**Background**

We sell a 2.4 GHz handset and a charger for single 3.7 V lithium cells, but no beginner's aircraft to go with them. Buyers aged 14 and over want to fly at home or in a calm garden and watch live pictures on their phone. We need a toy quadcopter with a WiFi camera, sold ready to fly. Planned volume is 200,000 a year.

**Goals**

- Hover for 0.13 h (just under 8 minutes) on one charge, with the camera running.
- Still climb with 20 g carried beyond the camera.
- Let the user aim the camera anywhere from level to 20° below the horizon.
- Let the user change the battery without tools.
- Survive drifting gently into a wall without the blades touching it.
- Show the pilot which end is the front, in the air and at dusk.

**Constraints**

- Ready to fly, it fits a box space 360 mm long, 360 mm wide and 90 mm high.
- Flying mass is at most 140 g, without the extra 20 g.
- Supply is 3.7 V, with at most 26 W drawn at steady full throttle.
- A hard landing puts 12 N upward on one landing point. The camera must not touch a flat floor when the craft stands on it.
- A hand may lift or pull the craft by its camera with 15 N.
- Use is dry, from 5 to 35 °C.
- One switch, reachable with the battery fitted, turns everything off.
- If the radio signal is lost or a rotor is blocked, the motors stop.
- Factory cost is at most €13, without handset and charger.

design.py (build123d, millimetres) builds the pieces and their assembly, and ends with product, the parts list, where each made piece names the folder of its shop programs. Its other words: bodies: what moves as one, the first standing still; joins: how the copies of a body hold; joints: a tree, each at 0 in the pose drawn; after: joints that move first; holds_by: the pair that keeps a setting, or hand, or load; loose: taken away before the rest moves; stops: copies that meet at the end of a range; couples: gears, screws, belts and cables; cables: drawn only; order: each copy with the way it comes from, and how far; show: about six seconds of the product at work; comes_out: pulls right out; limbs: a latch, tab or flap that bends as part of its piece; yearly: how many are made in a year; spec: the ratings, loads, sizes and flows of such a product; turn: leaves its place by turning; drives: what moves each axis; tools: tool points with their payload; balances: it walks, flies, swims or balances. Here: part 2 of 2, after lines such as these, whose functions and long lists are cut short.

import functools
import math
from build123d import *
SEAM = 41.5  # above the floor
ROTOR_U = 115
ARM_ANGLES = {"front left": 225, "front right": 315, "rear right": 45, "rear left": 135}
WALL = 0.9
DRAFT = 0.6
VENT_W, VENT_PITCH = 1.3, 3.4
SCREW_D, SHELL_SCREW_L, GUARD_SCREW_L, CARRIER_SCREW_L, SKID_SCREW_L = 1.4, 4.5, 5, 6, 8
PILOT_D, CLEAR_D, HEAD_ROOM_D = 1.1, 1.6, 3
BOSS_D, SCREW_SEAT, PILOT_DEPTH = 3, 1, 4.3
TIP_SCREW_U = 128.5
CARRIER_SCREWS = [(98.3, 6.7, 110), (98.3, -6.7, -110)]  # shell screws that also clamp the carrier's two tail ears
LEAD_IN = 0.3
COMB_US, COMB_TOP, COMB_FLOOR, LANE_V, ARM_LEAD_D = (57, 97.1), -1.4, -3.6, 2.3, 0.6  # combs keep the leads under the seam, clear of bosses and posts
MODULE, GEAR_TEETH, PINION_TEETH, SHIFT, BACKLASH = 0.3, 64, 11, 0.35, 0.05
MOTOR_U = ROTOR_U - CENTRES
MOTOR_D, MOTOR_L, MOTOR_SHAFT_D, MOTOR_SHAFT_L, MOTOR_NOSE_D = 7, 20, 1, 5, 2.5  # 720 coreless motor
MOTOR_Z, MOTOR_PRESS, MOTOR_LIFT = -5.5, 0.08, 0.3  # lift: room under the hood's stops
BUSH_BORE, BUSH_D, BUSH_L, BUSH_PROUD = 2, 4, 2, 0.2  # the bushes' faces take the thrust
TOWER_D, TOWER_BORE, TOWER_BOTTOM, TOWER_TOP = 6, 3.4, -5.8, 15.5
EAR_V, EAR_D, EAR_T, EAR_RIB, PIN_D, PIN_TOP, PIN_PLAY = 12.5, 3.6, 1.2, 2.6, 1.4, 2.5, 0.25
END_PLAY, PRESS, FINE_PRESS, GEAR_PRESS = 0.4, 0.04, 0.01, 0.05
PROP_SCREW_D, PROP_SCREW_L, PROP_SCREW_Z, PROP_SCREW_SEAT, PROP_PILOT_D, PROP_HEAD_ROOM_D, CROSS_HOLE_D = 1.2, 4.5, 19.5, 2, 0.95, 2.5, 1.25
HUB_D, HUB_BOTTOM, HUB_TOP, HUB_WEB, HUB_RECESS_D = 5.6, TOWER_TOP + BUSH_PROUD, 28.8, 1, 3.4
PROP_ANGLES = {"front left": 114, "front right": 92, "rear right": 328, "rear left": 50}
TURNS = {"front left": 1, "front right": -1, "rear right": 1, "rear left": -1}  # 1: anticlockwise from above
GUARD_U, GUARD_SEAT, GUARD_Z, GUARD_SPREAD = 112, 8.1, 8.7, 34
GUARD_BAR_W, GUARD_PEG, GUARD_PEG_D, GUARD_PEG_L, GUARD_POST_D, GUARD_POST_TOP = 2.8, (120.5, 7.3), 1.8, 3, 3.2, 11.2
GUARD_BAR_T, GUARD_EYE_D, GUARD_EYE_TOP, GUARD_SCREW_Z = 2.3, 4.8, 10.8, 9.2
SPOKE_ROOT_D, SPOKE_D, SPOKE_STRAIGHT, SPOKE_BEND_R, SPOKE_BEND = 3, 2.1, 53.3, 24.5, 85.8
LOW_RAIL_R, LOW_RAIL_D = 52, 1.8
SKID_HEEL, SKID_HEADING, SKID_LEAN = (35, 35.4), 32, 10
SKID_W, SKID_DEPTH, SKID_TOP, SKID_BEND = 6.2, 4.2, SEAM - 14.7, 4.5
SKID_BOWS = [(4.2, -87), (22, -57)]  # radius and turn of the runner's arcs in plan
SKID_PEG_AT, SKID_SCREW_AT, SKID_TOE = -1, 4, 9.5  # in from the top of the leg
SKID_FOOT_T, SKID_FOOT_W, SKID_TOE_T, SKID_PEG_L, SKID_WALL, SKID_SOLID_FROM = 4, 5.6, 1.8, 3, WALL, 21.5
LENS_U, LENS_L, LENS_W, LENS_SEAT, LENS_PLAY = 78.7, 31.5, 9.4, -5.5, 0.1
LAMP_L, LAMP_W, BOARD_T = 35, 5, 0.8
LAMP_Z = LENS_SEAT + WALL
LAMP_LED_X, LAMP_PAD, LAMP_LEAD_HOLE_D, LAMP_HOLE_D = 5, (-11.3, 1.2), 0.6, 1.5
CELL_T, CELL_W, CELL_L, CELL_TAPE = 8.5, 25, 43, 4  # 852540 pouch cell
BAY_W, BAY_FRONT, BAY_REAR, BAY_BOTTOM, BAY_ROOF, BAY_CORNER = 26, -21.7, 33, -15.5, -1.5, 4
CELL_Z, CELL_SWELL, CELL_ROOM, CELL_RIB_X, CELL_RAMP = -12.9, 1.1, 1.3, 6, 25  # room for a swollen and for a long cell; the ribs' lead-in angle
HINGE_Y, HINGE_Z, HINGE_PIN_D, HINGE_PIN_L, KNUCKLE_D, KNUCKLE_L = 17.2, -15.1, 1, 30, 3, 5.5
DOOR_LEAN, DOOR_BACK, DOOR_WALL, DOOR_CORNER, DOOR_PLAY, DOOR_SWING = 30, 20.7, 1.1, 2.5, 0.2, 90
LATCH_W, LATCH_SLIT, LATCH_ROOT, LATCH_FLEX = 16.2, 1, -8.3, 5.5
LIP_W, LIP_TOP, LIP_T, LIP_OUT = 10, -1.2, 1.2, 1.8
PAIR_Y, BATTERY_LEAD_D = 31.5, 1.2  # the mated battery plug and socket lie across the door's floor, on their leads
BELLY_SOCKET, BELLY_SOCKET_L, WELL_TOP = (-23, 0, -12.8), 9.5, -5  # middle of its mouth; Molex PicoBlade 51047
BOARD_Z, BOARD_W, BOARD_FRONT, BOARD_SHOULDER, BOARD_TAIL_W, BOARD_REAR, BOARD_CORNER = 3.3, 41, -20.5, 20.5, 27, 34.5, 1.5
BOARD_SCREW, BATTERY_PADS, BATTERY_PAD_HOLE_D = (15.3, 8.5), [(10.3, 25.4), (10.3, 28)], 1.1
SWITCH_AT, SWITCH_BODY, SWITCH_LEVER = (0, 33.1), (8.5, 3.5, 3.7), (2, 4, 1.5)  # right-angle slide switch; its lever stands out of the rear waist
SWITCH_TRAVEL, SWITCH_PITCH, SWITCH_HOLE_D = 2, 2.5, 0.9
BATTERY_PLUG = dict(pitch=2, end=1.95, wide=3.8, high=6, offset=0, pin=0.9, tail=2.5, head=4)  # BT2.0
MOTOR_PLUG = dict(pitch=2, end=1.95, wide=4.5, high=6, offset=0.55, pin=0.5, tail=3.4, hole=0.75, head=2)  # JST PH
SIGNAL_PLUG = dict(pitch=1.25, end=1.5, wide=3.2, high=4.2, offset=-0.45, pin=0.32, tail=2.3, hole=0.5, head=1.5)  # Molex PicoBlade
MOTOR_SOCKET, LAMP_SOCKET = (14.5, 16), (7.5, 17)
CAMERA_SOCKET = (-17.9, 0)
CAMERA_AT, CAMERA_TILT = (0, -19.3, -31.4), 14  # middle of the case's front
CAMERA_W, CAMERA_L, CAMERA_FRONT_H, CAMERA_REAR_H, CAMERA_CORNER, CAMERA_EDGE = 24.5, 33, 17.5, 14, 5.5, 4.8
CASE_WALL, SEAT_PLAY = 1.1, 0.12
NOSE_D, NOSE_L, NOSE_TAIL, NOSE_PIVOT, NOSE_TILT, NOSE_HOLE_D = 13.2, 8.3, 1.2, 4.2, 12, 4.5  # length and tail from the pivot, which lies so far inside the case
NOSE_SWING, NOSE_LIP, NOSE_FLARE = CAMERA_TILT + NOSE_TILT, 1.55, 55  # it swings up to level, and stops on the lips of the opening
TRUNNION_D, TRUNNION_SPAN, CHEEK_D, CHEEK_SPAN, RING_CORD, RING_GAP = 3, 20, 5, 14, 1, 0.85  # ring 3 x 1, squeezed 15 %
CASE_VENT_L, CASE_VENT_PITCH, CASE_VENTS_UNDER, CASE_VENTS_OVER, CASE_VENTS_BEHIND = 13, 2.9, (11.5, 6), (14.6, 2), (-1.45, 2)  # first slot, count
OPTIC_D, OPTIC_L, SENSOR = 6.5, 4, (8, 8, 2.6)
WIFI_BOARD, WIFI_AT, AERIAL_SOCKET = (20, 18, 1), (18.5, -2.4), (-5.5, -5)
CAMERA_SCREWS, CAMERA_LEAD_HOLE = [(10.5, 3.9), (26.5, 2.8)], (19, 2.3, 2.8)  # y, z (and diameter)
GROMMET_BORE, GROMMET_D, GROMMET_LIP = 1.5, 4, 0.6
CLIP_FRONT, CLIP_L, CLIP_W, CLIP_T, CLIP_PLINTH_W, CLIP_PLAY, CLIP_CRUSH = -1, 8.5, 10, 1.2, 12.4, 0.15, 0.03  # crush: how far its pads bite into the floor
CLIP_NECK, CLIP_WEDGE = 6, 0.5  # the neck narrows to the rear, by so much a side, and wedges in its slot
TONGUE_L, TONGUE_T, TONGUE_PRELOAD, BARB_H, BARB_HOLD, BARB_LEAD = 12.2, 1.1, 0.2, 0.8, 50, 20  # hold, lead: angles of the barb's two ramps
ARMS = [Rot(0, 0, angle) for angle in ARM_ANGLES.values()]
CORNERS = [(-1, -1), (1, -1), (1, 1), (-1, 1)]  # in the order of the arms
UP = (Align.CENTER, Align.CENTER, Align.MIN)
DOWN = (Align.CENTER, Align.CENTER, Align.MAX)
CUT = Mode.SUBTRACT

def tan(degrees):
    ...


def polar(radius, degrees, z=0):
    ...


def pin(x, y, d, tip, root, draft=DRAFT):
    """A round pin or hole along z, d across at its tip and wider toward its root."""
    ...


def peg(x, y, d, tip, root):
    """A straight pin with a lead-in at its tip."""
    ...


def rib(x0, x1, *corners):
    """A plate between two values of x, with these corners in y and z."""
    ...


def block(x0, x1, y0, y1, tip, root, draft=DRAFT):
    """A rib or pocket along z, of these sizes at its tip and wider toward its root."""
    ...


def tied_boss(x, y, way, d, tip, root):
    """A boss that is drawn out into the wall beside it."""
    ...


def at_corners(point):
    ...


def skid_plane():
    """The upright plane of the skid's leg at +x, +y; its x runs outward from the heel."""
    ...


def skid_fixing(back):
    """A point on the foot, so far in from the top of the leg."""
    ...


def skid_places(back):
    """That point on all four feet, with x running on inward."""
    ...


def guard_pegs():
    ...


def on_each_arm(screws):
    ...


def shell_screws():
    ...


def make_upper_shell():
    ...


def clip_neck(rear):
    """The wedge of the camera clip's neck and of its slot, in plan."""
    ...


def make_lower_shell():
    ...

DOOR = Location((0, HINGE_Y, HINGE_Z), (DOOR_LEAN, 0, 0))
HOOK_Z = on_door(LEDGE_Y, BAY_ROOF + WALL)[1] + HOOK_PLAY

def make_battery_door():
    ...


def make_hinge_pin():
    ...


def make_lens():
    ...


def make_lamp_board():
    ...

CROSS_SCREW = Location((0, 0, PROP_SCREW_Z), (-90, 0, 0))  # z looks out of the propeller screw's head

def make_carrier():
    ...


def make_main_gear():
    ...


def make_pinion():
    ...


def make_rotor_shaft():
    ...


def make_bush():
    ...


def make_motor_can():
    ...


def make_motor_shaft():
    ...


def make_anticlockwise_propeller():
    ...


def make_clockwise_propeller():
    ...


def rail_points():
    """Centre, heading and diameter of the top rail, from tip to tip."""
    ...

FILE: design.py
@functools.cache
def make_guard():
    root_r = TIP_SCREW_U - GUARD_U
    pegs = [(u - GUARD_U, v) for u, v in guard_pegs()]
    with BuildPart() as spoke:
        add(Solid.make_cone(SPOKE_ROOT_D / 2, SPOKE_D / 2, SPOKE_STRAIGHT - root_r, Plane((root_r, 0, GUARD_Z), x_dir=(0, 0, -1), z_dir=(1, 0, 0))))
        revolve(spoke.faces().sort_by(Axis.X)[-1], Axis((SPOKE_STRAIGHT, 0, GUARD_Z + SPOKE_BEND_R), (0, -1, 0)), SPOKE_BEND + 2.5)
    with BuildPart() as guard:
        rings = [Wire.make_circle(d / 2, Plane(p, x_dir=(-p.X, -p.Y, 0), z_dir=way)) for p, way, d in rail_points()]
        add(Solid.make_loft(rings))
        fillet([e for f in guard.faces().filter_by(GeomType.PLANE) for e in f.edges()], 0.7)
        with PolarLocations(0, 3, -GUARD_SPREAD, 2 * GUARD_SPREAD, endpoint=True):
            add(spoke.part)
        with BuildSketch(Plane.XZ.rotated((0, 0, -GUARD_SPREAD))):
            with Locations((LOW_RAIL_R, GUARD_Z + 0.05)):
                Circle(LOW_RAIL_D / 2)
        revolve(axis=Axis.Z, revolution_arc=2 * GUARD_SPREAD)
        with BuildSketch(Plane.XY.offset(GUARD_SEAT)):  # root bar
            SlotArc(Edge.make_three_point_arc(polar(root_r, -GUARD_SPREAD), (root_r, 0), polar(root_r, GUARD_SPREAD)), GUARD_BAR_W + 0.4)
            for post in pegs:
                end = polar(root_r, math.copysign(GUARD_SPREAD, post[1]))
                SlotCenterPoint((end + Vector(post)) / 2, post, GUARD_BAR_W)
        extrude(amount=GUARD_BAR_T)
        add([pin(x, y, GUARD_POST_D, GUARD_POST_TOP, GUARD_SEAT, 2) for x, y in pegs] + [pin(root_r, 0, GUARD_EYE_D, GUARD_EYE_TOP, GUARD_SEAT, 2)])
        add([peg(x, y, GUARD_PEG_D, GUARD_SEAT - GUARD_PEG_L, GUARD_SEAT) for x, y in pegs])
        add([pin(root_r, 0, HEAD_ROOM_D, GUARD_SCREW_Z, GUARD_EYE_TOP), pin(root_r, 0, CLEAR_D, GUARD_SEAT, GUARD_EYE_TOP, 0)], mode=CUT)
        add(pin(root_r, 0, BOSS_D + 0.8, GUARD_SEAT, GUARD_SEAT - 2, 5), mode=CUT)  # room for the shell's boss
    return guard.part


def skid_leg():
    """The line of the leg's rim, from above the foot down to the floor, in the leg's plane."""
    high = SKID_TOP + 1
    with BuildLine() as leg:
        FilletPolyline((-high * tan(SKID_LEAN), high), (0, 0), (SKID_BEND * tan(45 - SKID_LEAN / 2) + 0.1, 0), radius=SKID_BEND)
    return leg.wire()


def skid_path():
    """The rim's line from the foot at +y to the middle of the runner."""
    leg = skid_plane().from_local_coords(skid_leg())
    spot, heading, arcs = max((Vector(v) for v in leg.vertices()), key=lambda p: p.X), SKID_HEADING, []
    for radius, turn in [*SKID_BOWS, (None, -90 - SKID_HEADING - sum(turn for _, turn in SKID_BOWS))]:
        side = math.copysign(90, turn)
        radius = radius or spot.Y / math.sin(math.radians(turn))  # the last arc ends square on the middle line
        centre = spot + polar(radius, heading + side)
        arcs.append(Edge.make_three_point_arc(spot, *[centre + polar(radius, heading - side + turn * share) for share in (0.5, 1)]))
        spot, heading = arcs[-1] @ 1, heading + turn
    return Wire([*leg.edges(), *arcs])


def skid_band(inset, top, below=0):
    """Half of the skid's band up to a height, filled and inset from its back."""
    plane, high = skid_plane(), SKID_TOP + 1
    start = plane.from_local_coords((-high * tan(SKID_LEAN), high, 0))
    half, crown = SKID_W / 2 - inset, SKID_DEPTH - inset
    with BuildPart() as band:
        with BuildSketch(Plane(start, x_dir=polar(1, SKID_HEADING + 90), z_dir=plane.origin - start)) as section:
            Polygon((-half - below * tan(6), -below), (half + below * tan(6), -below), (half - crown * tan(6), crown), (crown * tan(6) - half, crown), align=None)
            fillet(section.vertices().group_by(Axis.Y)[-1], 2.2 - inset)
        sweep(path=skid_path())
        split(bisect_by=Plane.XY.offset(top), keep=Keep.BOTTOM)
    return band.part


@functools.cache
def make_skid():
    eye, under = skid_fixing(SKID_SCREW_AT), SKID_TOP - SKID_FOOT_T
    with BuildPart() as foot:
        with BuildSketch(Plane.XY.offset(under)):
            with Locations(skid_places((SKID_TOE - SKID_FOOT_W / 2) / 2)[2]):
                SlotCenterToCenter(SKID_TOE - SKID_FOOT_W / 2, SKID_FOOT_W)
            with Locations(eye):
                Circle(SKID_FOOT_W / 2 + 0.5)
        extrude(amount=SKID_FOOT_T)
        heel = SKID_SCREW_AT + HEAD_ROOM_D / 2
        split(bisect_by=Plane((*skid_fixing(heel), under), z_dir=polar(SKID_FOOT_T - SKID_TOE_T, SKID_HEADING, SKID_TOE - heel)))
    with BuildPart() as skid:
        add(skid_band(0, SKID_TOP))
        add(skid_band(SKID_WALL, SKID_SOLID_FROM, 0.2), mode=CUT)  # a channel, up to the solid feet
        add([foot.part, peg(*skid_fixing(SKID_PEG_AT), HEAD_ROOM_D, SKID_TOP + SKID_PEG_L, SKID_TOP)])
        add(pin(*eye, CLEAR_D, SKID_TOP, under, 0), mode=CUT)
        mirror(about=Plane.XZ)
    return skid.part


# ================================================================ camera
CAMERA = Location(CAMERA_AT, (CAMERA_TILT, 0, 0))
NOSE = CAMERA * Location((0, NOSE_PIVOT, 0), (NOSE_TILT + 90, 0, 0))  # on its pivot; z looks out of the lens
SIDEWAYS = Location(Plane.YZ)  # x, y, z lie along the case's y, z, x


def case_body(inset):
    """The right half of the camera's case, filled and inset from its outside; z runs across."""
    front, rear = CAMERA_FRONT_H / 2 - inset, CAMERA_REAR_H / 2 - inset
    with BuildPart() as body:
        with BuildSketch() as side:
            Polygon((inset, -front), (CAMERA_L - inset, -rear), (CAMERA_L - inset, rear), (inset, front), align=None)
            fillet(side.vertices(), CAMERA_CORNER - inset)
        extrude(amount=CAMERA_W / 2 - inset, taper=2)
        fillet(body.faces().sort_by(Axis.Z)[-1].edges(), CAMERA_EDGE - inset)
    return body.part


def nose_way():
    """The opening in which the nose swings, flared above and below to leave blunt lips."""
    wide, lip = NOSE_D + 0.3, 0.05 + NOSE_LIP * tan(NOSE_SWING / 2 - 1)
    with BuildPart() as way:
        for z, rise in ((0, 0.05), (NOSE_LIP, lip), (NOSE_PIVOT + 1, lip + (NOSE_PIVOT + 1 - NOSE_LIP) * tan(NOSE_FLARE))):
            with BuildSketch(Plane.XY.offset(z)):
                SlotCenterToCenter(2 * rise, wide, rotation=90)
        loft(ruled=True)
    return NOSE * Rot(-NOSE_SWING / 2, 0, 0) * way.part


def case_vents():
    """Slots under, over and behind the WiFi board, through which the air passes; they run out from the middle plane"""
    half, high = VENT_W / 2, CAMERA_FRONT_H / 2
    row = lambda first, count: [first + k * CASE_VENT_PITCH for k in range(count)]
    spans = [(y - half, y + half, -high, 3.8 - high) for y in row(*CASE_VENTS_UNDER)] + [(y - half, y + half, high - 3, high) for y in row(*CASE_VENTS_OVER)]
    spans += [(CAMERA_L - 2.5, CAMERA_L + 0.5, z - half, z + half) for z in row(*CASE_VENTS_BEHIND)]
    return [CAMERA * SIDEWAYS * block(*span, CASE_VENT_L / 2, -1, 1) for span in spans]


def clip_pocket():
    """Cores out the clip's neck from the middle plane."""
    return SIDEWAYS * block(CLIP_FRONT + CLIP_T, CLIP_FRONT + CLIP_L - CLIP_T, BAY_BOTTOM - 1.8, BAY_BOTTOM + WALL + CLIP_PLAY, CLIP_NECK / 2 - CLIP_WEDGE - WALL, -1)


def clip_half():
    """Head and plinth grip the bay's floor between four crush pads, and the tongue's barb presses the wedged neck home."""
    under, over, rear, edge = BAY_BOTTOM - CLIP_PLAY, BAY_BOTTOM + WALL + CLIP_PLAY, CLIP_FRONT + CLIP_L, CLIP_FRONT - TONGUE_L
    ramp = lambda z: (edge + (z - BAY_BOTTOM - TONGUE_PRELOAD) / tan(BARB_HOLD), z)
    (tip, _), (crest, top) = ramp(under - 0.2), ramp(BAY_BOTTOM + BARB_H)
    with BuildPart() as clip:
        with BuildSketch(Plane.XY.offset(under - CLIP_T / 2)):
            Polygon(*clip_neck(rear), align=None)
            split(bisect_by=Plane.YZ)
        extrude(amount=over - under + CLIP_T)
        with BuildSketch(Plane.YZ):
            Polygon((CLIP_FRONT, over), (rear - 0.5, over), (rear, over + LEAD_IN), (rear, over + CLIP_T), (CLIP_FRONT, over + CLIP_T), align=None)
            Polygon((tip, under - TONGUE_T), (CLIP_FRONT + 1, under - TONGUE_T), (CLIP_FRONT + 1, under), (crest + 0.6 + (top - under) / tan(BARB_LEAD), under),
                    (crest + 0.6, top), (crest, top), ramp(under - 0.2), align=None)
        extrude(amount=CLIP_W / 2, taper=DRAFT)
        with BuildSketch(Plane.YZ):
            Polygon((CLIP_FRONT, under - 5), (rear, under - 5), (rear, under), (CLIP_FRONT, under), align=None)
        extrude(amount=CLIP_PLINTH_W / 2, taper=DRAFT)
        for y in (CLIP_FRONT + 1.4, rear - 1.8):
            for root, face in ((under - 0.1, BAY_BOTTOM + CLIP_CRUSH), (over + 0.1, BAY_BOTTOM + WALL - CLIP_CRUSH)):
                add(rib(1, CLIP_W / 2 - 0.2, (y - 1.2, root), (y - 0.4, face), (y + 0.4, face), (y + 1.2, root)))
    return clip.part


@functools.cache
def case_half():
    """What the two halves share, as the right one."""
    across, wide, play, rim = CAMERA * SIDEWAYS, CAMERA_W / 2, SEAT_PLAY, CASE_WALL + SEAT_PLAY
    (board_w, board_l, board_t), (board_y, board_z) = WIFI_BOARD, WIFI_AT
    board = across * Pos(board_y, board_z + board_t / 2)
    with BuildPart() as seats:  # for the nose's trunnion and the board's edge
        add(across * tied_boss(NOSE_PIVOT, 0, 180, CHEEK_D, CHEEK_SPAN / 2 + RING_GAP, wide))
        add(board * block(-board_l / 2 - rim, board_l / 2 + rim, -board_t / 2 - rim, board_t / 2 + rim, board_w / 2 - 1.5, wide))
        add(across * case_body(WALL / 2), mode=Mode.INTERSECT)
    with BuildPart() as half:
        add([across * case_body(0), clip_half()])
        add([across * case_body(CASE_WALL), nose_way(), clip_pocket(), *case_vents()], mode=CUT)
        add(seats.part)
        add(across * pin(NOSE_PIVOT, 0, TRUNNION_D + play, TRUNNION_SPAN / 2 + 0.3, CHEEK_SPAN / 2, 0), mode=CUT)
        add(board * block(-board_l / 2 - play, board_l / 2 + play, -board_t / 2 - play, board_t / 2 + play, board_w / 2 + play, 0, 0), mode=CUT)
    return half.part


def case_bosses(d):
    with BuildPart() as bosses:
        add([tied_boss(y, z, 90, d, 0, CAMERA_W / 2) for y, z in CAMERA_SCREWS])
        add(case_body(WALL / 2), mode=Mode.INTERSECT)
    return CAMERA * SIDEWAYS * bosses.part


def case_counterbores():
    return [CAMERA * SIDEWAYS * pin(y, z, HEAD_ROOM_D, SCREW_SEAT, CAMERA_W) for y, z in CAMERA_SCREWS]


def make_camera_case_right():
    with BuildPart() as case:
        add(case_half())
        add(case_bosses(HEAD_ROOM_D + 2 * CASE_WALL))
        add(case_counterbores() + [CAMERA * SIDEWAYS * pin(y, z, CLEAR_D, 0, 2 * SCREW_SEAT, 0) for y, z in CAMERA_SCREWS], mode=CUT)
    return case.part


def make_camera_case_left():
    with BuildPart() as case:
        add(case_half())
        add(case_bosses(PILOT_D + 2 * CASE_WALL))
        add([CAMERA * SIDEWAYS * pin(y, z, PILOT_D, PILOT_DEPTH, 0, 0) for y, z in CAMERA_SCREWS], mode=CUT)
        add(CAMERA * SIDEWAYS * pin(*CAMERA_LEAD_HOLE, CAMERA_W / 2 - 3, CAMERA_W, 0), mode=CUT)
        mirror(about=Plane.YZ, mode=Mode.REPLACE)
    return case.part


def nose_room(wall):
    return pin(0, 0, NOSE_D - 2 * NOSE_L * tan(1) - 2 * wall, NOSE_L - WALL, -NOSE_TAIL, 1)


def make_camera_nose():
    with BuildPart() as nose:
        add([pin(0, 0, NOSE_D - 2 * abs(end) * tan(1), end, 0, 1) for end in (NOSE_L, -NOSE_TAIL)])
        fillet(nose.edges().group_by(Axis.Z)[-1], 1.1)
        for s in (1, -1):  # cheeks for the friction rings, and trunnions
            add([SIDEWAYS * pin(0, 0, CHEEK_D, s * CHEEK_SPAN / 2, s * (NOSE_D / 2 - 1.5), 0), SIDEWAYS * peg(0, 0, TRUNNION_D, s * TRUNNION_SPAN / 2, s * NOSE_D / 2)])
        add([nose_room(WALL), pin(0, 0, NOSE_D - 2 * WALL + 0.05, -NOSE_TAIL, -CHEEK_D, 1)], mode=CUT)
        add(pin(0, 0, OPTIC_D + 0.1 + 2 * WALL, NOSE_L - WALL - 3, NOSE_L - WALL))  # seat for the lens
        add([pin(0, 0, OPTIC_D + 0.1, NOSE_L - WALL, 0, 0), pin(0, 0, NOSE_HOLE_D, NOSE_L - WALL, NOSE_L, 5)], mode=CUT)
    return nose.part


def make_friction_ring():
    with BuildPart() as ring:
        Torus((TRUNNION_D + RING_CORD) / 2, RING_CORD / 2)
    return ring.part


def make_grommet():
    with BuildPart() as grommet:
        Cylinder(CAMERA_LEAD_HOLE[2] / 2, CASE_WALL)
        with Locations((0, 0, (CASE_WALL + GROMMET_LIP) / 2), (0, 0, -(CASE_WALL + GROMMET_LIP) / 2)):
            Cylinder(GROMMET_D / 2, GROMMET_LIP)
        Cylinder(GROMMET_BORE / 2, 2 * GROMMET_D, mode=CUT)
    return grommet.part


def make_camera_module():
    with BuildPart() as module:
        Cylinder(OPTIC_D / 2, OPTIC_L, align=DOWN)
        chamfer(module.edges().group_by(Axis.Z)[-1], 0.3)
        Cylinder(NOSE_HOLE_D / 2 - 0.2, 0.6, align=UP)  # front glass
        with Locations((0, 0, -OPTIC_L)):  # sensor holder
            Box(*SENSOR, align=DOWN)
        chamfer(module.edges().filter_by(Axis.Z).filter_by(lambda edge: abs(edge.length - SENSOR[2]) < 0.01), 0.6)
    return module.part


def make_wifi_board():
    wide, long, thick = WIFI_BOARD
    with BuildPart() as board:
        Box(wide, long, thick, align=UP)
        with Locations((1.5, 1.5, 0)):
            Box(10, 11, 1.6, align=DOWN)  # radio under its shield
        with Locations((2.5, 1, thick)):
            Box(6, 6, 0.9, align=UP)  # video encoder
        with Locations((0, 2 - long / 2, thick)):
            Box(9, 3, 1, align=UP)  # ribbon latch
        with Locations(AERIAL_SOCKET):
            Cylinder(1, 1.2, align=DOWN)
    return board.part


# ================================================================ electrics
def socket_places():
    """Each socket's kind, its poles and its place on the flight board, whose underside is z = 0."""
    places = {"camera": (SIGNAL_PLUG, 3, Location((*CAMERA_SOCKET, BOARD_T), 90))}
    for arm, (sx, sy), (x, y), lamp in zip(ARM_ANGLES, CORNERS, at_corners(MOTOR_SOCKET), at_corners(LAMP_SOCKET)):
        shift = (sy - sx) * MOTOR_PLUG["offset"]  # the pins lie off the housing's middle, and the four housings stand symmetric
        places[f"motor {arm}"] = (MOTOR_PLUG, 2, Location((x, y + shift, BOARD_T), 90 + 90 * sx))  # pin 1, the plus, is the outer one on all four
        places[f"lamp {arm}"] = (SIGNAL_PLUG, 2, Location((*lamp, BOARD_T), 90 + 90 * sy))
    return places


def poles_x(kind, poles):
    return [(k - (poles - 1) / 2) * kind["pitch"] for k in range(poles)]


def board_outline():
    half, tail = BOARD_W / 2, BOARD_TAIL_W / 2
    with BuildSketch() as outline:
        right = [(half, BOARD_FRONT), (half, BOARD_SHOULDER), (tail, BOARD_SHOULDER), (tail, BOARD_REAR)]
        Polygon(*right, *[(-x, y) for x, y in right[::-1]], align=None)
        fillet(outline.vertices(), BOARD_CORNER)
    return outline.sketch


def make_flight_board():
    with BuildPart() as board:
        with BuildSketch():
            add(board_outline())
            with Locations(*at_corners(BOARD_SCREW)):
                Circle(CLEAR_D / 2, mode=CUT)
            with Locations(SWITCH_AT):
                with GridLocations(SWITCH_PITCH, 0, 3, 1):
                    Circle(SWITCH_HOLE_D / 2, mode=CUT)
            with Locations(*BATTERY_PADS):
                Circle(BATTERY_PAD_HOLE_D / 2, mode=CUT)
            for kind, poles, place in socket_places().values():
                with Locations(*[tuple((place * Pos(x, 0)).position)[:2] for x in poles_x(kind, poles)]):
                    Circle(kind["hole"] / 2, mode=CUT)
        extrude(amount=BOARD_T)
    return board.part


def socket(kind, poles):
    long = (poles - 1) * kind["pitch"] + 2 * kind["end"]
    with BuildPart() as header:
        with Locations((0, -kind["offset"], 0)):
            Box(long, kind["wide"], kind["high"], align=UP)
        with Locations((0, -kind["offset"], 1)):
            Box(long - 1, kind["wide"] - 1, kind["high"], align=UP, mode=CUT)
        with Locations((0, -kind["offset"] - kind["wide"] / 2, 2)):
            Box(1, 2, kind["high"], align=UP, mode=CUT)  # keyway
        with Locations(*[(x, 0, 0) for x in poles_x(kind, poles)]):
            Cylinder(kind["pin"] / 2, kind["tail"], align=DOWN)
    return header.part


def plug(kind, poles):
    long = (poles - 1) * kind["pitch"] + 2 * kind["end"]
    with BuildPart() as housing:
        with Locations((0, -kind["offset"], 1)):
            Box(long - 1 + PRESS, kind["wide"] - 1 + PRESS, kind["high"] - 1 + kind["head"], align=UP)
        chamfer(housing.edges().group_by(Axis.Z)[0], 0.3)
        with Locations((0, -kind["offset"], kind["high"] + kind["head"])):
            Box(long, kind["wide"] - 0.4, 0.8, align=DOWN)  # grip
        with Locations((0, -kind["offset"] - kind["wide"] / 2 + 0.5, 2.2)):
            Box(0.8, 0.9, kind["high"] - 2.2, align=UP)  # key
    return housing.part


def make_battery_socket():
    with BuildPart() as housing:
        add(socket(BATTERY_PLUG, 2))
        Box(2 * BATTERY_PLUG["pitch"] + 0.6, BATTERY_PLUG["wide"] - 1.2, BATTERY_PLUG["tail"], align=DOWN)  # sleeve over the leads' joints
    return housing.part


def make_battery_plug():
    return plug(BATTERY_PLUG, 2)


def make_motor_socket():
    return socket(MOTOR_PLUG, 2)


def make_motor_plug():
    return plug(MOTOR_PLUG, 2)


def make_lamp_socket():
    return socket(SIGNAL_PLUG, 2)


def make_lamp_plug():
    return plug(SIGNAL_PLUG, 2)


def make_camera_socket():
    return socket(SIGNAL_PLUG, 3)


def make_belly_socket():
    with BuildPart() as housing:
        add(socket(SIGNAL_PLUG, 3))
        with Locations((0, -SIGNAL_PLUG["offset"], 0)):  # the crimped pins lie in its back
            Box(2 * (SIGNAL_PLUG["pitch"] + SIGNAL_PLUG["end"]), SIGNAL_PLUG["wide"], BELLY_SOCKET_L - SIGNAL_PLUG["high"], align=DOWN)
    return housing.part


def make_camera_plug():
    return plug(SIGNAL_PLUG, 3)


def make_switch_body():
    with BuildPart() as body:
        Box(*SWITCH_BODY, align=UP)
        with Locations((0, -SWITCH_BODY[1] / 2, SWITCH_BODY[2] / 2)):
            Box(SWITCH_LEVER[0] + SWITCH_TRAVEL + 0.2, 2, SWITCH_LEVER[2] + 0.2, mode=CUT)
        with GridLocations(SWITCH_PITCH, 0, 3, 1):
            Box(0.6, 0.4, 3.2, align=DOWN)
    return body.part


def make_switch_lever():
    wide, long, thick = SWITCH_LEVER
    with BuildPart() as lever:
        with Locations((-SWITCH_TRAVEL / 2, 0.95 - SWITCH_BODY[1] / 2, SWITCH_BODY[2] / 2)):
            Box(wide, long + 0.95, thick, align=(Align.CENTER, Align.MAX, Align.CENTER))
    return lever.part


def make_battery():
    with BuildPart() as cell:
        with Locations((0, (CELL_L - CELL_TAPE) / 2, 0)):
            Box(CELL_W, CELL_L - CELL_TAPE, CELL_T, align=UP)
        fillet(cell.edges().filter_by(Axis.Y), 2)
        fillet(cell.faces().sort_by(Axis.Y)[0].edges(), 0.8)
        with Locations((0, CELL_L - CELL_TAPE / 2, CELL_T / 2)):
            Box(CELL_W - 1, CELL_TAPE, CELL_T - 0.6)  # protection board under tape
        fillet(cell.faces().sort_by(Axis.Y)[-1].edges(), 0.5)
    return cell.part


# ================================================================ screws
def screw(d, length, head_d, head_h, point):
    with BuildPart() as part:
        with BuildSketch(Plane.XZ):
            Polygon((0, -length), (point[0] / 2, -length), (d / 2, point[1] - length), (d / 2, 0), (head_d / 2, 0), (head_d / 2, head_h / 2), (0.35 * head_d, head_h), (0, head_h), align=None)
        revolve(axis=Axis.Z)
        with Locations((0, 0, head_h)):  # cross recess
            Box(0.55 * head_d, 0.35, head_h, mode=CUT)
            Box(0.35, 0.55 * head_d, head_h, mode=CUT)
    return part.part


def tapping_screw(length):
    return screw(SCREW_D, length, 2.7, 1.16, (0.3, 1.12))


def make_shell_screw():
    return tapping_screw(SHELL_SCREW_L)


def make_guard_screw():
    return tapping_screw(GUARD_SCREW_L)


def make_carrier_screw():
    return tapping_screw(CARRIER_SCREW_L)


def make_skid_screw():
    return tapping_screw(SKID_SCREW_L)


def make_propeller_screw():
    return screw(PROP_SCREW_D, PROP_SCREW_L, 2.3, 1, (0.24, 0.96))


# ================================================================ places
CRAFT = Pos(0, 0, SEAM)
FLIP = Rot(180, 0, 0)
BOARD = CRAFT * Pos(0, 0, BOARD_Z)
ARM_AT = [CRAFT * arm for arm in ARMS]
ROTOR_AT = [arm * Pos(ROTOR_U, 0) for arm in ARM_AT]
MOTOR_AT = [arm * Pos(MOTOR_U, 0) for arm in ARM_AT]
PROP_AT = [Location(rotor.position, PROP_ANGLES[arm]) for arm, rotor in zip(ARM_ANGLES, ROTOR_AT)]
SOCKET_AT = {name: BOARD * place for name, (_, _, place) in socket_places().items()}
SOCKET_AT["belly"] = CRAFT * Location(BELLY_SOCKET, (180, 0, -90)) * Pos(0, SIGNAL_PLUG["offset"], -SIGNAL_PLUG["high"])
PAIR_L = sum(BATTERY_PLUG[part] for part in ("tail", "high", "head"))
SOCKET_AT["battery"] = CRAFT * Pos(BATTERY_PLUG["tail"] - PAIR_L / 2, PAIR_Y, BAY_BOTTOM + DOOR_WALL + BATTERY_PLUG["wide"] / 2) * SIDEWAYS * Rot(0, 0, 180)
SWITCH = BOARD * Pos(*SWITCH_AT) * FLIP
GROMMET = CRAFT * CAMERA * SIDEWAYS * Pos(*CAMERA_LEAD_HOLE[:2], (CASE_WALL - CAMERA_W) / 2)

if __name__ == "__main__":
    lens, lamp, bush = make_lens(), make_lamp_board(), make_bush()
    can, motor_shaft, shaft = make_motor_can(), make_motor_shaft(), make_rotor_shaft()
    short, guard_screw, skid_screw, prop_screw = make_shell_screw(), make_guard_screw(), make_skid_screw(), make_propeller_screw()
    carrier_screw, ring = make_carrier_screw(), make_friction_ring()
    motor_socket, motor_plug, lamp_socket, lamp_plug = make_motor_socket(), make_motor_plug(), make_lamp_socket(), make_lamp_plug()
    assembly = Compound(children=[
        CRAFT * make_lower_shell(),  # Lower shell-1
        CRAFT * make_upper_shell(),  # Upper shell-1
        CRAFT * DOOR * make_battery_door(),  # Battery door-1
        CRAFT * Location((-HINGE_PIN_L / 2, HINGE_Y, HINGE_Z), (0, 90, 0)) * make_hinge_pin(),  # Hinge pin-1
        *[arm * Pos(LENS_U, 0) * lens for arm in ARM_AT[:2]],  # Green lens
        *[arm * Pos(LENS_U, 0) * lens for arm in ARM_AT[2:]],  # Orange lens
        *[arm * Pos(LENS_U, 0, LAMP_Z + BOARD_T) * FLIP * lamp for arm in ARM_AT[:2]],  # Green lamp board
        *[arm * Pos(LENS_U, 0, LAMP_Z + BOARD_T) * FLIP * lamp for arm in ARM_AT[2:]],  # Red lamp board
        *[rotor * make_carrier() for rotor in ROTOR_AT],  # Carrier
        *[rotor * Pos(0, 0, z) * bush for z in (TOWER_BOTTOM - BUSH_PROUD, HUB_BOTTOM - BUSH_L) for rotor in ROTOR_AT],  # Bush
        *[motor * Pos(0, 0, MOTOR_Z) * FLIP * can for motor in MOTOR_AT[1::2]],  # Motor A can
        *[motor * Pos(0, 0, MOTOR_Z) * FLIP * motor_shaft for motor in MOTOR_AT[1::2]],  # Motor A shaft
        *[motor * Pos(0, 0, MOTOR_Z) * FLIP * can for motor in MOTOR_AT[0::2]],  # Motor B can
        *[motor * Pos(0, 0, MOTOR_Z) * FLIP * motor_shaft for motor in MOTOR_AT[0::2]],  # Motor B shaft
        *[motor * Rot(0, 0, 180 / PINION_TEETH) * make_pinion() for motor in MOTOR_AT],  # Pinion
        *[rotor * make_main_gear() for rotor in ROTOR_AT],  # Main gear
        *[prop * shaft for prop in PROP_AT],  # Rotor shaft
        *[prop * make_anticlockwise_propeller() for prop in PROP_AT[0::2]],  # Anticlockwise propeller
        *[prop * make_clockwise_propeller() for prop in PROP_AT[1::2]],  # Clockwise propeller
        *[prop * CROSS_SCREW * Pos(0, 0, PROP_SCREW_SEAT) * prop_screw for prop in PROP_AT],  # Propeller screw
        *[arm * Pos(GUARD_U, 0) * make_guard() for arm in ARM_AT],  # Guard

        *[arm * Pos(TIP_SCREW_U, 0, GUARD_SCREW_Z) * guard_screw for arm in ARM_AT],  # Guard screw
        *[Rot(0, 0, angle) * make_skid() for angle in (0, 180)],  # Skid
        *[Pos(x, y, SKID_TOP - SKID_FOOT_T) * FLIP * skid_screw for x, y in at_corners(skid_fixing(SKID_SCREW_AT))],  # Skid screw
        *[CRAFT * Pos(x, y, -SCREW_SEAT) * FLIP * short for x, y in shell_screws()],  # Shell screw
        *[CRAFT * Pos(x, y, -EAR_T - SCREW_SEAT) * FLIP * carrier_screw for x, y in on_each_arm(CARRIER_SCREWS)],  # Carrier screw
        BOARD * make_flight_board(),  # Flight board-1
        *[BOARD * Pos(x, y, BOARD_T) * short for x, y in at_corners(BOARD_SCREW)],  # Board screw
        SWITCH * make_switch_body(),  # Switch body-1
        SWITCH * make_switch_lever(),  # Switch lever-1
        *[SOCKET_AT[f"motor {arm}"] * motor_socket for arm in ARM_ANGLES],  # Motor socket
        *[SOCKET_AT[f"motor {arm}"] * motor_plug for arm in ARM_ANGLES],  # Motor plug
        *[SOCKET_AT[f"lamp {arm}"] * lamp_socket for arm in ARM_ANGLES],  # Lamp socket
        *[SOCKET_AT[f"lamp {arm}"] * lamp_plug for arm in ARM_ANGLES],  # Lamp plug
        SOCKET_AT["battery"] * make_battery_socket(),  # Battery socket-1
        SOCKET_AT["battery"] * make_battery_plug(),  # Battery plug-1
        SOCKET_AT["camera"] * make_camera_socket(),  # Camera socket-1
        SOCKET_AT["belly"] * make_belly_socket(),  # Belly socket-1
        *[SOCKET_AT[name] * make_camera_plug() for name in ("camera", "belly")],  # Camera plug
        CRAFT * Pos(0, BAY_FRONT + 0.2, CELL_Z) * make_battery(),  # Battery-1
        CRAFT * make_camera_case_left(),  # Camera case left-1
        CRAFT * make_camera_case_right(),  # Camera case right-1
        GROMMET * make_grommet(),  # Grommet-1
        CRAFT * NOSE * make_camera_nose(),  # Camera nose-1
        *[CRAFT * NOSE * SIDEWAYS * Pos(0, 0, s * (CHEEK_SPAN + RING_GAP) / 2) * ring for s in (-1, 1)],  # Friction ring
        CRAFT * NOSE * Pos(0, 0, NOSE_L - WALL) * make_camera_module(),  # Camera module-1
        CRAFT * CAMERA * Pos(0, *WIFI_AT) * make_wifi_board(),  # WiFi board-1
        *[CRAFT * CAMERA * SIDEWAYS * Pos(y, z, SCREW_SEAT) * short for y, z in CAMERA_SCREWS],  # Camera screw
    ])

# ================================================================ product
WHITE = "#eeeef4 plastic"


def moulded(folder, material, finish=WHITE):
    return {"folder": folder, "material": material, "finish": finish}


def connector(name, grams):
    return {"bought": name, "material": "nylon", "finish": "ivory plastic", "grams": grams}


MOTOR = "coreless motor 7 x 20, shaft 1, 3.7 V, 48000 rpm free, 0.72 ohm, "
MOTOR_A, MOTOR_B = MOTOR + "red and blue leads", MOTOR + "white and black leads"  # with red or white on plus, A drives a clockwise rotor and B an anticlockwise one
SLIDE_SWITCH = "slide switch SPDT, 8.5 x 3.7, 2 mm travel, lever 4, right angle"
PIECES = {
    "Lower shell": moulded("lower_shell", "ABS"),
    "Upper shell": moulded("upper_shell", "ABS"),
    "Battery door": moulded("battery_door", "ABS"),
    "Hinge pin": {"bought": f"steel hinge pin {HINGE_PIN_D} x {HINGE_PIN_L}, knurled at one end", "material": "stainless steel", "finish": "steel", "grams": 0.18},
    "Green lens": moulded("lens", "PS", "#22b573 plastic"),
    "Orange lens": moulded("lens", "PS", "#f0602c plastic"),
    "Green lamp board": {"folder": "green_lamp_board", "material": "FR4", "finish": "white plastic"},
    "Red lamp board": {"folder": "red_lamp_board", "material": "FR4", "finish": "white plastic"},
    "Carrier": moulded("carrier", "acetal (POM)", "#ddd5c2 plastic"),
    "Bush": {"bought": "sintered bronze bush 2 x 4 x 2", "material": "sintered bronze", "finish": "bronze", "grams": 0.12},
    **{f"Motor {hand} can": {"bought": name, "material": "steel, nickel plated", "finish": "nickel", "grams": 3.31} for hand, name in (("A", MOTOR_A), ("B", MOTOR_B))},
    **{f"Motor {hand} shaft": {"bought": name, "material": "stainless steel", "finish": "steel", "grams": 0.18} for hand, name in (("A", MOTOR_A), ("B", MOTOR_B))},
    "Pinion": moulded("pinion", "acetal (POM)", "#ddd5c2 plastic"),
    "Main gear": moulded("main_gear", "acetal (POM)", "#f2f0e6 plastic"),
    "Rotor shaft": {"folder": "rotor_shaft", "material": "stainless steel 304", "finish": "steel"},
    "Anticlockwise propeller": moulded("anticlockwise_propeller", "PP"),
    "Clockwise propeller": moulded("clockwise_propeller", "PP"),
    "Propeller screw": {"bought": f"TAPPING {PROP_SCREW_D}x{PROP_SCREW_L}"},
    "Guard": moulded("guard", "PP"),
    "Guard screw": {"bought": f"TAPPING {SCREW_D}x{GUARD_SCREW_L}"},
    "Skid": moulded("skid", "ABS"),
    "Skid screw": {"bought": f"TAPPING {SCREW_D}x{SKID_SCREW_L}"},
    "Shell screw": {"bought": f"TAPPING {SCREW_D}x{SHELL_SCREW_L}"},
    "Carrier screw": {"bought": f"TAPPING {SCREW_D}x{CARRIER_SCREW_L}"},
    "Flight board": {"folder": "flight_board", "material": "FR4", "finish": "#b02020 plastic"},
    "Board screw": {"bought": f"TAPPING {SCREW_D}x{SHELL_SCREW_L}"},
    "Switch body": {"bought": SLIDE_SWITCH, "material": "zinc steel", "finish": "zinc steel", "grams": 0.24},
    "Switch lever": {"bought": SLIDE_SWITCH, "material": "pom", "finish": "black plastic", "grams": 0.04},
    "Motor socket": connector("JST PH socket B2B-PH-K, 2 poles, 2 A", 0.1),
    "Motor plug": connector("JST PH plug PHR-2, 2 poles, 2 A", 0.1),
    "Lamp socket": connector("PicoBlade socket 53047-0210, 2 poles, 1 A", 0.04),
    "Lamp plug": connector("PicoBlade plug 51021-0200, 2 poles, 1 A", 0.03),
    "Battery socket": connector("BT2.0 socket on a lead, 2 poles, 9 A", 0.12),
    "Battery plug": connector("BT2.0 plug, 2 poles, 9 A", 0.1),
    "Camera socket": connector("PicoBlade socket 53047-0310, 3 poles, 1 A", 0.05),
    "Belly socket": connector("PicoBlade wire socket 51047-0300, 3 poles, 1 A", 0.09),
    "Camera plug": connector("PicoBlade plug 51021-0300, 3 poles, 1 A", 0.04),
    "Battery": {"bought": "lithium polymer pouch cell 852540, 3.7 V, 650 mAh, 25 C, with 10 A protection board and thermistor", "material": "foil pouch, lithium polymer", "finish": "silver foil", "grams": 17},
    "Camera case left": moulded("camera_case_left", "ABS"),
    "Camera case right": moulded("camera_case_right", "ABS"),
    "Grommet": {"bought": f"rubber grommet for a {CAMERA_LEAD_HOLE[2]} hole in a {CASE_WALL} wall, bore {GROMMET_BORE}", "material": "rubber", "finish": "black rubber", "grams": 0.02},
    "Camera nose": moulded("camera_nose", "ABS"),
    "Friction ring": {"bought": f"ORING {TRUNNION_D}x{RING_CORD}"},
    "Camera module": {"bought": "camera module 640 x 480 with lens and ribbon", "material": "plastic, glass", "finish": "black plastic", "grams": 0.5},
    "WiFi board": {"bought": "WiFi video transmitter module 2.4 GHz, 3.7 V 0.9 W", "material": "circuit board", "finish": "blue paint", "grams": 1.8},
    "Camera screw": {"bought": f"TAPPING {SCREW_D}x{SHELL_SCREW_L}"},
}


def four(name, first=1):
    return [f"{name}-{first + k}" for k in range(4)]


def put(copies, way, travel):
    return {"put": [copies] if isinstance(copies, str) else copies, "from": way, "travel": travel}


def xyz(place, *point):
    return [round(value, 3) for value in (place * Pos(*point)).position]


def wire(d, colour, *stations, bodies=None):
    """A lead through (place, point, heading) stations, on the frame unless each one's body is given."""
    return {"d": d, "finish": f"{colour} plastic",
            "through": [[body, xyz(place, *point), [round(v, 3) for v in (Rot(*place.orientation) * Pos(*way)).position.normalized()]]
                        for body, (place, point, way) in zip(bodies or ["frame"] * len(stations), stations)]}


def plug_mouth(name, pole, way=1):
    """Where a lead leaves a plug."""
    kind, poles = {"belly": (SIGNAL_PLUG, 3), "battery": (BATTERY_PLUG, 2)}.get(name) or socket_places()[name][:2]
    return SOCKET_AT[name], (poles_x(kind, poles)[pole], -kind["offset"], kind["high"] + kind["head"]), (0, 0, way)


def arm_leads(arm, place, corner):
    """Two motor leads through one slot of an arm's combs, and two lamp leads through the other."""
    side, inward, leads, deck = corner[0] * corner[1], (-1, 0, 0), [], BOARD_Z + BOARD_T
    (root, neck), low = COMB_US, COMB_FLOOR + ARM_LEAD_D
    lanes = [LANE_V - ARM_LEAD_D / 2, LANE_V + ARM_LEAD_D / 2]
    for pole, colour in enumerate(("blue", "red") if TURNS[arm] < 0 else ("black", "white")):  # minus to the socket's pin 2 and its MOSFET, plus to pin 1 on VM
        v, lane, tail = -side * (0.8 * pole - 0.4), -side * lanes[pole], MOTOR_Z + MOTOR_L - 0.8
        leads.append(wire(ARM_LEAD_D, colour, (place, (MOTOR_U - 0.35, v, tail), (0, 0, 1)), (place, (MOTOR_U - 2.25, v, tail + 1.9), inward), (place, (MOTOR_U - 4.15, v, tail), (0, 0, -1)),
                          (place, (MOTOR_U - 4.15, v, tail - 2), (0, 0, -1)), (place, (MOTOR_U - 4.9, v, 7), (0, 0, -1)), (place, (neck + 1.9, lane, low + 1.9), (0, 0, -1)),
                          (place, (neck, lane, low), inward), (place, (root, lane, low), inward), (place, (44, -side * (5.2 + 0.7 * pole), 4), (-1, 0, 0.8)),
                          (place, (27, -side * (1 + 1.5 * pole), deck + 10), (-1, side * 0.25, 0.15)), plug_mouth(f"motor {arm}", 1 - pole, -1)))
    for pole, colour in enumerate(("red", "black")):
        u, v = LENS_U + LAMP_PAD[0], (1 - 2 * pole) * LAMP_PAD[1]
        far = v * side < 0  # this lead arches over to the other side of the post
        lane = side * lanes[not far]
        leads.append(wire(ARM_LEAD_D, colour, (place, (u, v, LAMP_Z + BOARD_T), (0, 0, 1)), (place, (u - 2.4, side * 2, -1.5 + 2.2 * far), (-1, side * (0.2 + 0.6 * far), 0)),
                          (place, (root, lane, low), inward), (place, (44, side * (5.9 - 0.7 * far), 4), (-1, 0, 0.8)), (place, (30, side * (6.5 - 0.7 * far), 10.5), (-1, 0, 0.3)),
                          (place, (22, side * (7.2 - 0.7 * far), deck + 8.3 + 1.4 * far), inward), plug_mouth(f"lamp {arm}", pole, -1)))
    return leads


def belly_leads():
    leads, cell_end, camera = [], BAY_FRONT + 0.2 + CELL_L, CRAFT * CAMERA
    end, low, bend = PAIR_L / 2, BAY_BOTTOM + DOOR_WALL + BATTERY_PLUG["wide"] / 2, 3.1 * BATTERY_LEAD_D
    for pole, colour in enumerate(("black", "red")):  # the cell's leads and the socket's, each folded once behind the cell
        y, (pad_x, pad_y) = PAIR_Y + poles_x(BATTERY_PLUG, 2)[pole], BATTERY_PADS[pole]
        x, run, high = -7.5 - 1.5 * pole, cell_end + bend + 0.2 + 1.5 * pole, CELL_Z + CELL_T - 2.9
        leads.append(wire(BATTERY_LEAD_D, colour, (CRAFT, (x, cell_end, high), (0, 1, 0)), (CRAFT, (x + run - cell_end, run, high), (1, 0, 0)), (CRAFT, (end, run, high), (1, 0, 0)),
                          (CRAFT, (end + bend, (run + y) / 2, (high + low) / 2), (0, y - run, low - high)), plug_mouth("battery", 1 - pole, -1), bodies=["battery"] * 2 + ["battery plug"] * 3))
        high, fold = low + 2 * bend, y - 1.5
        leads.append(wire(BATTERY_LEAD_D, colour, (CRAFT, (-end, y, low), (-1, 0, 0)), (CRAFT, (-end - bend, (y + fold) / 2, low + bend), (0, fold - y, 2 * bend)), (CRAFT, (-end, fold, high), (1, 0, 0)),
                          (CRAFT, (pad_x - bend, pad_y, high), (1, 0, 0)), (CRAFT, (pad_x, pad_y, high + bend), (0, 0, 1)), (BOARD, (pad_x, pad_y, 0), (0, 0, 1)), bodies=["battery socket"] * 3 + ["frame"] * 3))
    for pole, colour in enumerate(("red", "black", "yellow")):
        y, back = poles_x(SIGNAL_PLUG, 3)[pole], BELLY_SOCKET[2] + BELLY_SOCKET_L
        top = BOARD_Z + BOARD_T + SIGNAL_PLUG["high"] + SIGNAL_PLUG["head"]
        leads.append(wire(0.7, colour, (CRAFT, (BELLY_SOCKET[0], y, back), (0, 0, 1)), (CRAFT, (BELLY_SOCKET[0], y, top), (0, 0, 1)),
                          (CRAFT, (BELLY_SOCKET[0] + 2.3, y, top + 2.3), (1, 0, 0)), plug_mouth("camera", pole, -1)))
        core = polar(0.41, 210 - 120 * pole)
        leads.append(wire(0.7, colour, plug_mouth("belly", pole), (GROMMET, (core.X, core.Y, -2), (0, 0, 1)), (GROMMET, (core.X, core.Y, 2), (0, 0, 1)),
                          (camera, (-5, CAMERA_LEAD_HOLE[0] + y, WIFI_AT[1] + WIFI_BOARD[2]), (0, 0, -1))))
    for x in (-1.5, -0.5, 0.5, 1.5):
        latch = (x, WIFI_AT[0] - WIFI_BOARD[1] / 2 + 1, WIFI_AT[1] + WIFI_BOARD[2] + 0.5)
        leads.append(wire(0.3, "orange", (CRAFT * NOSE, (x, 1.6, NOSE_L - WALL - OPTIC_L - SENSOR[2]), (0, 0, -1)), (camera, (x, latch[1] - 3, latch[2]), (0, 1, -0.6)), (camera, latch, (0, 1, 0)),
                          bodies=["nose", "frame", "frame"]))
    x, y, z = AERIAL_SOCKET[0], WIFI_AT[0] + AERIAL_SOCKET[1], WIFI_AT[1] - 0.8
    leads.append(wire(0.8, "grey", (camera, (x, y + 1, z), (0, 1, 0)), (camera, (x, CAMERA_L - 7, z), (0, 1, 0)), (camera, (x + 3.5, CAMERA_L - 3.5, z), (1, 0, 0)), (camera, (-x, CAMERA_L - 3.5, z), (1, 0, 0))))  # aerial
    return leads


ABOVE, BELOW = [0, 0, 1], [0, 0, -1]
NUMBERS = dict(zip(ARM_ANGLES, (1, 2, 3, 4)))
PROPELLERS = {arm: f"{'Anticlockwise' if TURNS[arm] > 0 else 'Clockwise'} propeller-{(n + 1) // 2}" for arm, n in NUMBERS.items()}
CANS, SPINDLES = [{arm: f"Motor {'B' if TURNS[arm] > 0 else 'A'} {part}-{(n + 1) // 2}" for arm, n in NUMBERS.items()} for part in ("can", "shaft")]
LENSES = ["Green lens-1", "Green lens-2", "Orange lens-1", "Orange lens-2"]
LAMPS = ["Green lamp board-1", "Green lamp board-2", "Red lamp board-1", "Red lamp board-2"]
PLUGS = [(f"{kind} socket-{n}", f"{kind} plug-{n}") for kind, count in (("Motor", 4), ("Lamp", 4), ("Camera", 1)) for n in range(1, count + 1)]
HINGE = xyz(CRAFT, 0, HINGE_Y, HINGE_Z)
ROTOR_TORQUE, ROTOR_PEAK_TORQUE, ROTOR_RPM = 0.0042, 0.006, 5500  # N m in hover (4600 rpm) and at full power on 3.7 V, where the four rotors lift 180 g
DOOR_OPEN = {"latch": LATCH_FLEX, "door": DOOR_SWING}
LEAD_WAY, LEAD_PULL, PLUG_PULL, CELL_PULL = xyz(Rot(-DOOR_LEAN, 0, 0), 0, 1, 0), 14, 7, 60
PAIR_OUT = {**DOOR_OPEN, "battery socket": LEAD_PULL}

product = {
    "name": "Toy quadcopter with WiFi camera",
    "yearly": 200000,
    "pieces": PIECES,
    "balances": True,
    "bodies": {
        "frame": ["Lower shell-1"],
        **{f"{arm} rotor": [PROPELLERS[arm], f"Propeller screw-{n}", f"Rotor shaft-{n}", f"Main gear-{n}"] for arm, n in NUMBERS.items()},
        **{f"{arm} motor": [SPINDLES[arm], f"Pinion-{n}"] for arm, n in NUMBERS.items()},
        "door": ["Battery door-1"],
        "switch": ["Switch lever-1"],
        "battery": ["Battery-1"],
        "battery socket": ["Battery socket-1"],
        "battery plug": ["Battery plug-1"],
        "nose": ["Camera nose-1", "Camera module-1"],
    },
    "joins": [
        *[[f"Bush-{n + k}", f"Carrier-{n}", "press"] for n in NUMBERS.values() for k in (0, 4)],
        *[[a, b, "press"] for arm, n in NUMBERS.items() for a, b in ((CANS[arm], f"Carrier-{n}"), (f"Pinion-{n}", SPINDLES[arm]), (f"Main gear-{n}", f"Rotor shaft-{n}"))],
        *[[header, "Flight board-1", "solder"] for header in [pair[0] for pair in PLUGS] + ["Switch body-1"]],
        *[[housing, header, "press"] for header, housing in [*PLUGS, ("Belly socket-1", "Camera plug-2")]],  # held by contact springs and a friction lock
        ["Belly socket-1", "Lower shell-1", "glue"],
        ["Grommet-1", "Camera case left-1", "snap"],
        ["Hinge pin-1", "Lower shell-1", "press"],
        ["Camera module-1", "Camera nose-1", "glue"],
        ["Camera case left-1", "Lower shell-1", "snap"],
        ["Camera case right-1", "Lower shell-1", "snap"],
    ],
    "joints": [
        *[{"name": f"{arm} rotor", "type": "hinge", "on": "frame", "moves": f"{arm} rotor", "at": xyz(at, 0, 0, 5), "axis": ABOVE} for arm, at in zip(ARM_ANGLES, ROTOR_AT)],
        *[{"name": f"{arm} motor", "type": "hinge", "on": "frame", "moves": f"{arm} motor", "at": xyz(at, 0, 0, 0), "axis": ABOVE} for arm, at in zip(ARM_ANGLES, MOTOR_AT)],
        {"name": "door", "type": "hinge", "on": "frame", "moves": "door", "at": HINGE, "axis": [-1, 0, 0], "range": [0, DOOR_SWING],
         "after": {"latch": LATCH_FLEX}, "holds_by": ["Battery door-1", "Lower shell-1"]},
        {"name": "power switch", "type": "slide", "on": "frame", "moves": "switch", "at": xyz(SWITCH, 0, 0, SWITCH_BODY[2]), "axis": [1, 0, 0], "range": [0, SWITCH_TRAVEL],
         "holds_by": ["Switch lever-1", "Switch body-1"]},
        {"name": "camera tilt", "type": "hinge", "on": "frame", "moves": "nose", "at": xyz(CRAFT * NOSE, 0, 0, 0), "axis": [-1, 0, 0], "range": [0, NOSE_SWING],
         "holds_by": ["Friction ring-1", "Camera nose-1"]},
        # Socket and plug only lie in the door. They come out on their leads, to be parted behind the craft with room for both hands.
        {"name": "battery socket", "type": "slide", "on": "frame", "moves": "battery socket", "at": xyz(SOCKET_AT["battery"], 0, 0, 3), "axis": LEAD_WAY, "range": [0, LEAD_PULL],
         "loose": True, "after": DOOR_OPEN},
        {"name": "battery plug", "type": "slide", "on": "battery socket", "moves": "battery plug", "at": xyz(SOCKET_AT["battery"], 0, 0, 3), "axis": [1, 0, 0], "range": [0, PLUG_PULL],
         "comes_out": True, "after": PAIR_OUT, "holds_by": ["Battery plug-1", "Battery socket-1"]},
        {"name": "battery", "type": "slide", "on": "frame", "moves": "battery", "at": xyz(CRAFT, 0, 0, CELL_Z + CELL_T / 2), "axis": [0, 1, 0], "range": [0, CELL_PULL],
         "comes_out": True, "after": {**PAIR_OUT, "battery plug": PLUG_PULL}, "holds_by": ["Battery-1", "Battery door-1"]},
    ],
    "limbs": [{"name": "latch", "of": "Battery door-1", "box": [[-LATCH_W / 2 - 0.4, DOOR_BACK - 2, LATCH_ROOT + 0.1], [LATCH_W / 2 + 0.4, DOOR_BACK + LIP_OUT + 1, HOOK_Z + 4]],
               "at": xyz(CRAFT * DOOR, 0, DOOR_BACK - DOOR_WALL / 2, LATCH_ROOT), "axis": [1, 0, 0], "range": [0, LATCH_FLEX]}],
    "stops": [{"joint": "door", "at": DOOR_SWING, "between": ["Battery door-1", "Lower shell-1"]}],
    "couples": [{"follows": f"{arm} motor", "drive": f"{arm} rotor", "ratio": -GEAR_TEETH / PINION_TEETH, "between": [f"Pinion-{n}", f"Main gear-{n}"]} for arm, n in NUMBERS.items()],
    "drives": [{"joint": f"{arm} rotor", "by": [CANS[arm], SPINDLES[arm]], "rated": ROTOR_TORQUE, "peak": ROTOR_PEAK_TORQUE, "speed": 6 * ROTOR_RPM} for arm in ARM_ANGLES],
    "tools": [{"on": "Camera nose-1", "at": xyz(CRAFT * NOSE, 0, 0, NOSE_L), "payload_kg": 0.02}],  # what it carries beyond the camera and still climbs, put at its lens
    # Rails, all from the 3.7 V 650 mAh 25 C cell, whose protection board cuts off at 10 A, through the battery plug (9 A) and its lead to J1:
    #   VBAT  3.7 V: only the main switches Q6 (P-MOSFET, 35 A, to VM) and Q7 (4 A, to VSW), whose gates the slide switch SW1 works. With SW1 off, no motor, lamp or chip has a supply.
    #   VM    3.7 V, 6.6 A at full power and 3.6 A in hover: the four motors, 1.65 A each, on sockets J2 to J5 (2 A, plus on pin 1), each with a low-side MOSFET (Q1 to Q4, 5 A, 20 A pulsed),
    #         a flywheel diode, a 10 uF capacitor and a 30 milliohm shunt (R11 to R14) on an analogue input of U1
    #   VSW   3.7 V, 0.37 A, behind the fuse F1 (0.75 A): the lamps (J6 to J9, 20 mA each, blinked by Q5), the camera (J10, 0.25 A) and the regulator
    #   +3V0  3.0 V, 40 mA, from the regulator U4: controller U1, gyro and accelerometer U2, 2.4 GHz receiver U3
    # U1 reads the shunts in every pulse and shortens the pulses so that no motor takes more than 2 A, at a start or a burst of throttle too: 8.4 A in all.
    # A motor at that limit on under half duty for 0.3 s is blocked, and U1 stops all four; its winding has then taken about 1 J, under 3 K. So it does when the radio is lost.
    # The rotors have no brakes or encoders.
    # Each arm carries two motor leads and two lamp leads; the camera's supply, return and shutter go by way of the socket in the belly;
    # a ribbon joins its sensor to the WiFi board, whose aerial lies in the case.
    "cables": [lead for arm, place, corner in zip(ARM_ANGLES, ARM_AT, CORNERS) for lead in arm_leads(arm, place, corner)] + belly_leads(),
    "order": [
        {"put": ["Lower shell-1"]},
        put(LENSES, ABOVE, 20),
        put(LAMPS, ABOVE, 15),
        {"group": "electronics", "steps": [
            {"put": ["Flight board-1"]},
            put(four("Motor socket") + four("Lamp socket") + ["Camera socket-1"], ABOVE, 8),
            put(["Switch body-1", "Switch lever-1"], BELOW, 8)]},
        put("@electronics", ABOVE, 20),
        put(four("Board screw"), ABOVE, 12),
        *[step for arm, n in NUMBERS.items() for step in (
            {"group": f"{arm} motor", "steps": [{"put": [CANS[arm], SPINDLES[arm]]}, put(f"Pinion-{n}", BELOW, 8)]},
            {"group": f"{arm} drive", "steps": [
                {"put": [f"Carrier-{n}"]}, put(f"Bush-{n}", BELOW, 6), put(f"Bush-{n + 4}", ABOVE, 6),
                put(f"@{arm} motor", ABOVE, 40)]},
            put(f"@{arm} drive", ABOVE, 25))],
        put("Belly socket-1", BELOW, 15),  # its lead and plug go up through the well ahead of it
        put(four("Motor plug") + four("Lamp plug") + ["Camera plug-1"], ABOVE, 12),
        put("Upper shell-1", ABOVE, 35),
        put([f"Shell screw-{n + 1}" for n in range(len(shell_screws()))], BELOW, 25),
        put(four("Carrier screw") + four("Carrier screw", 5), BELOW, 25),
        # Gear and shaft are pressed together aside, and slide into the bushes and into mesh without force.
        *[step for arm, n in NUMBERS.items() for step in (
            {"group": f"{arm} gear", "steps": [{"put": [f"Main gear-{n}"]}, put(f"Rotor shaft-{n}", ABOVE, 8)]}, put(f"@{arm} gear", BELOW, 40))],
        put(["Skid-1", "Skid-2"], BELOW, 10),
        put(four("Skid screw"), BELOW, 8),
        put(four("Guard"), ABOVE, 25),
        put(four("Guard screw"), ABOVE, 8),
        {"group": "lens", "steps": [{"put": ["Camera nose-1"]}, put("Camera module-1", xyz(Rot(*NOSE.orientation), 0, 0, -1), 12),
                                    put("Friction ring-1", [-1, 0, 0], 5), put("Friction ring-2", [1, 0, 0], 5)]},
        {"group": "camera", "steps": [
            {"put": ["Camera case left-1"]}, put("Grommet-1", [-1, 0, 0], 5), put("@lens", [1, 0, 0], 15), put("WiFi board-1", [1, 0, 0], 15),
            put("Camera case right-1", [1, 0, 0], 15), put(["Camera screw-1", "Camera screw-2"], [1, 0, 0], 20)]},
        {"put": ["@camera"], "path": [[0, -CLIP_L - 2 * CLIP_PLAY, 0], [0, 0, -30]]},
        put("Camera plug-2", BELOW, 8),
        put("Battery-1", [0, 1, 0], 70),
        {"group": "pair", "steps": [{"put": ["Battery socket-1"]}, put("Battery plug-1", [1, 0, 0], 10)]},
        put("@pair", LEAD_WAY, LEAD_PULL),
        {"put": ["Battery door-1"], "turn": {"at": HINGE, "axis": [-1, 0, 0], "angle": DOOR_SWING / 2}, "from": BELOW, "travel": 20},
        put("Hinge pin-1", [1, 0, 0], 35),
        put(list(PROPELLERS.values()), ABOVE, 20),
        *[put(f"Propeller screw-{n}", xyz(Rot(0, 0, PROP_ANGLES[arm]), 0, 1, 0), 8) for arm, n in NUMBERS.items()],
    ],
    "show": [
        {"move": {"camera tilt": 20}, "seconds": 0.6},
        {"light": True, "seconds": 0.4},
        *[{"move": {f"{arm} rotor": 360 * TURNS[arm] * count for arm, count in zip(ARM_ANGLES, turns)}, "seconds": seconds, "steady": True}
          for turns, seconds in (((1, 1, 1, 1), 1), ((4, 4, 4, 4), 1.5), ((8, 6, 8, 6), 1.5), ((11, 9, 12, 10), 1.5))],
    ],
    "spec": {
        "grams": 110,
        "volts": 3.7, "watts": 26, "run_hours": 0.13,
        "loads": [
            *[{"on": f"Skid-{n}", "newtons": 12, "way": ABOVE, "at": [side * SKID_HEEL[0], side * SKID_HEEL[1], 0]} for n, side in ((1, 1), (2, -1))],  # a hard landing, ten times the weight on one heel
            {"on": "Camera case left-1", "newtons": 15, "way": BELOW, "at": xyz(CRAFT * CAMERA, -1, CAMERA_L / 2, -CAMERA_REAR_H / 2)},  # a hand's pull
        ],
    },
}
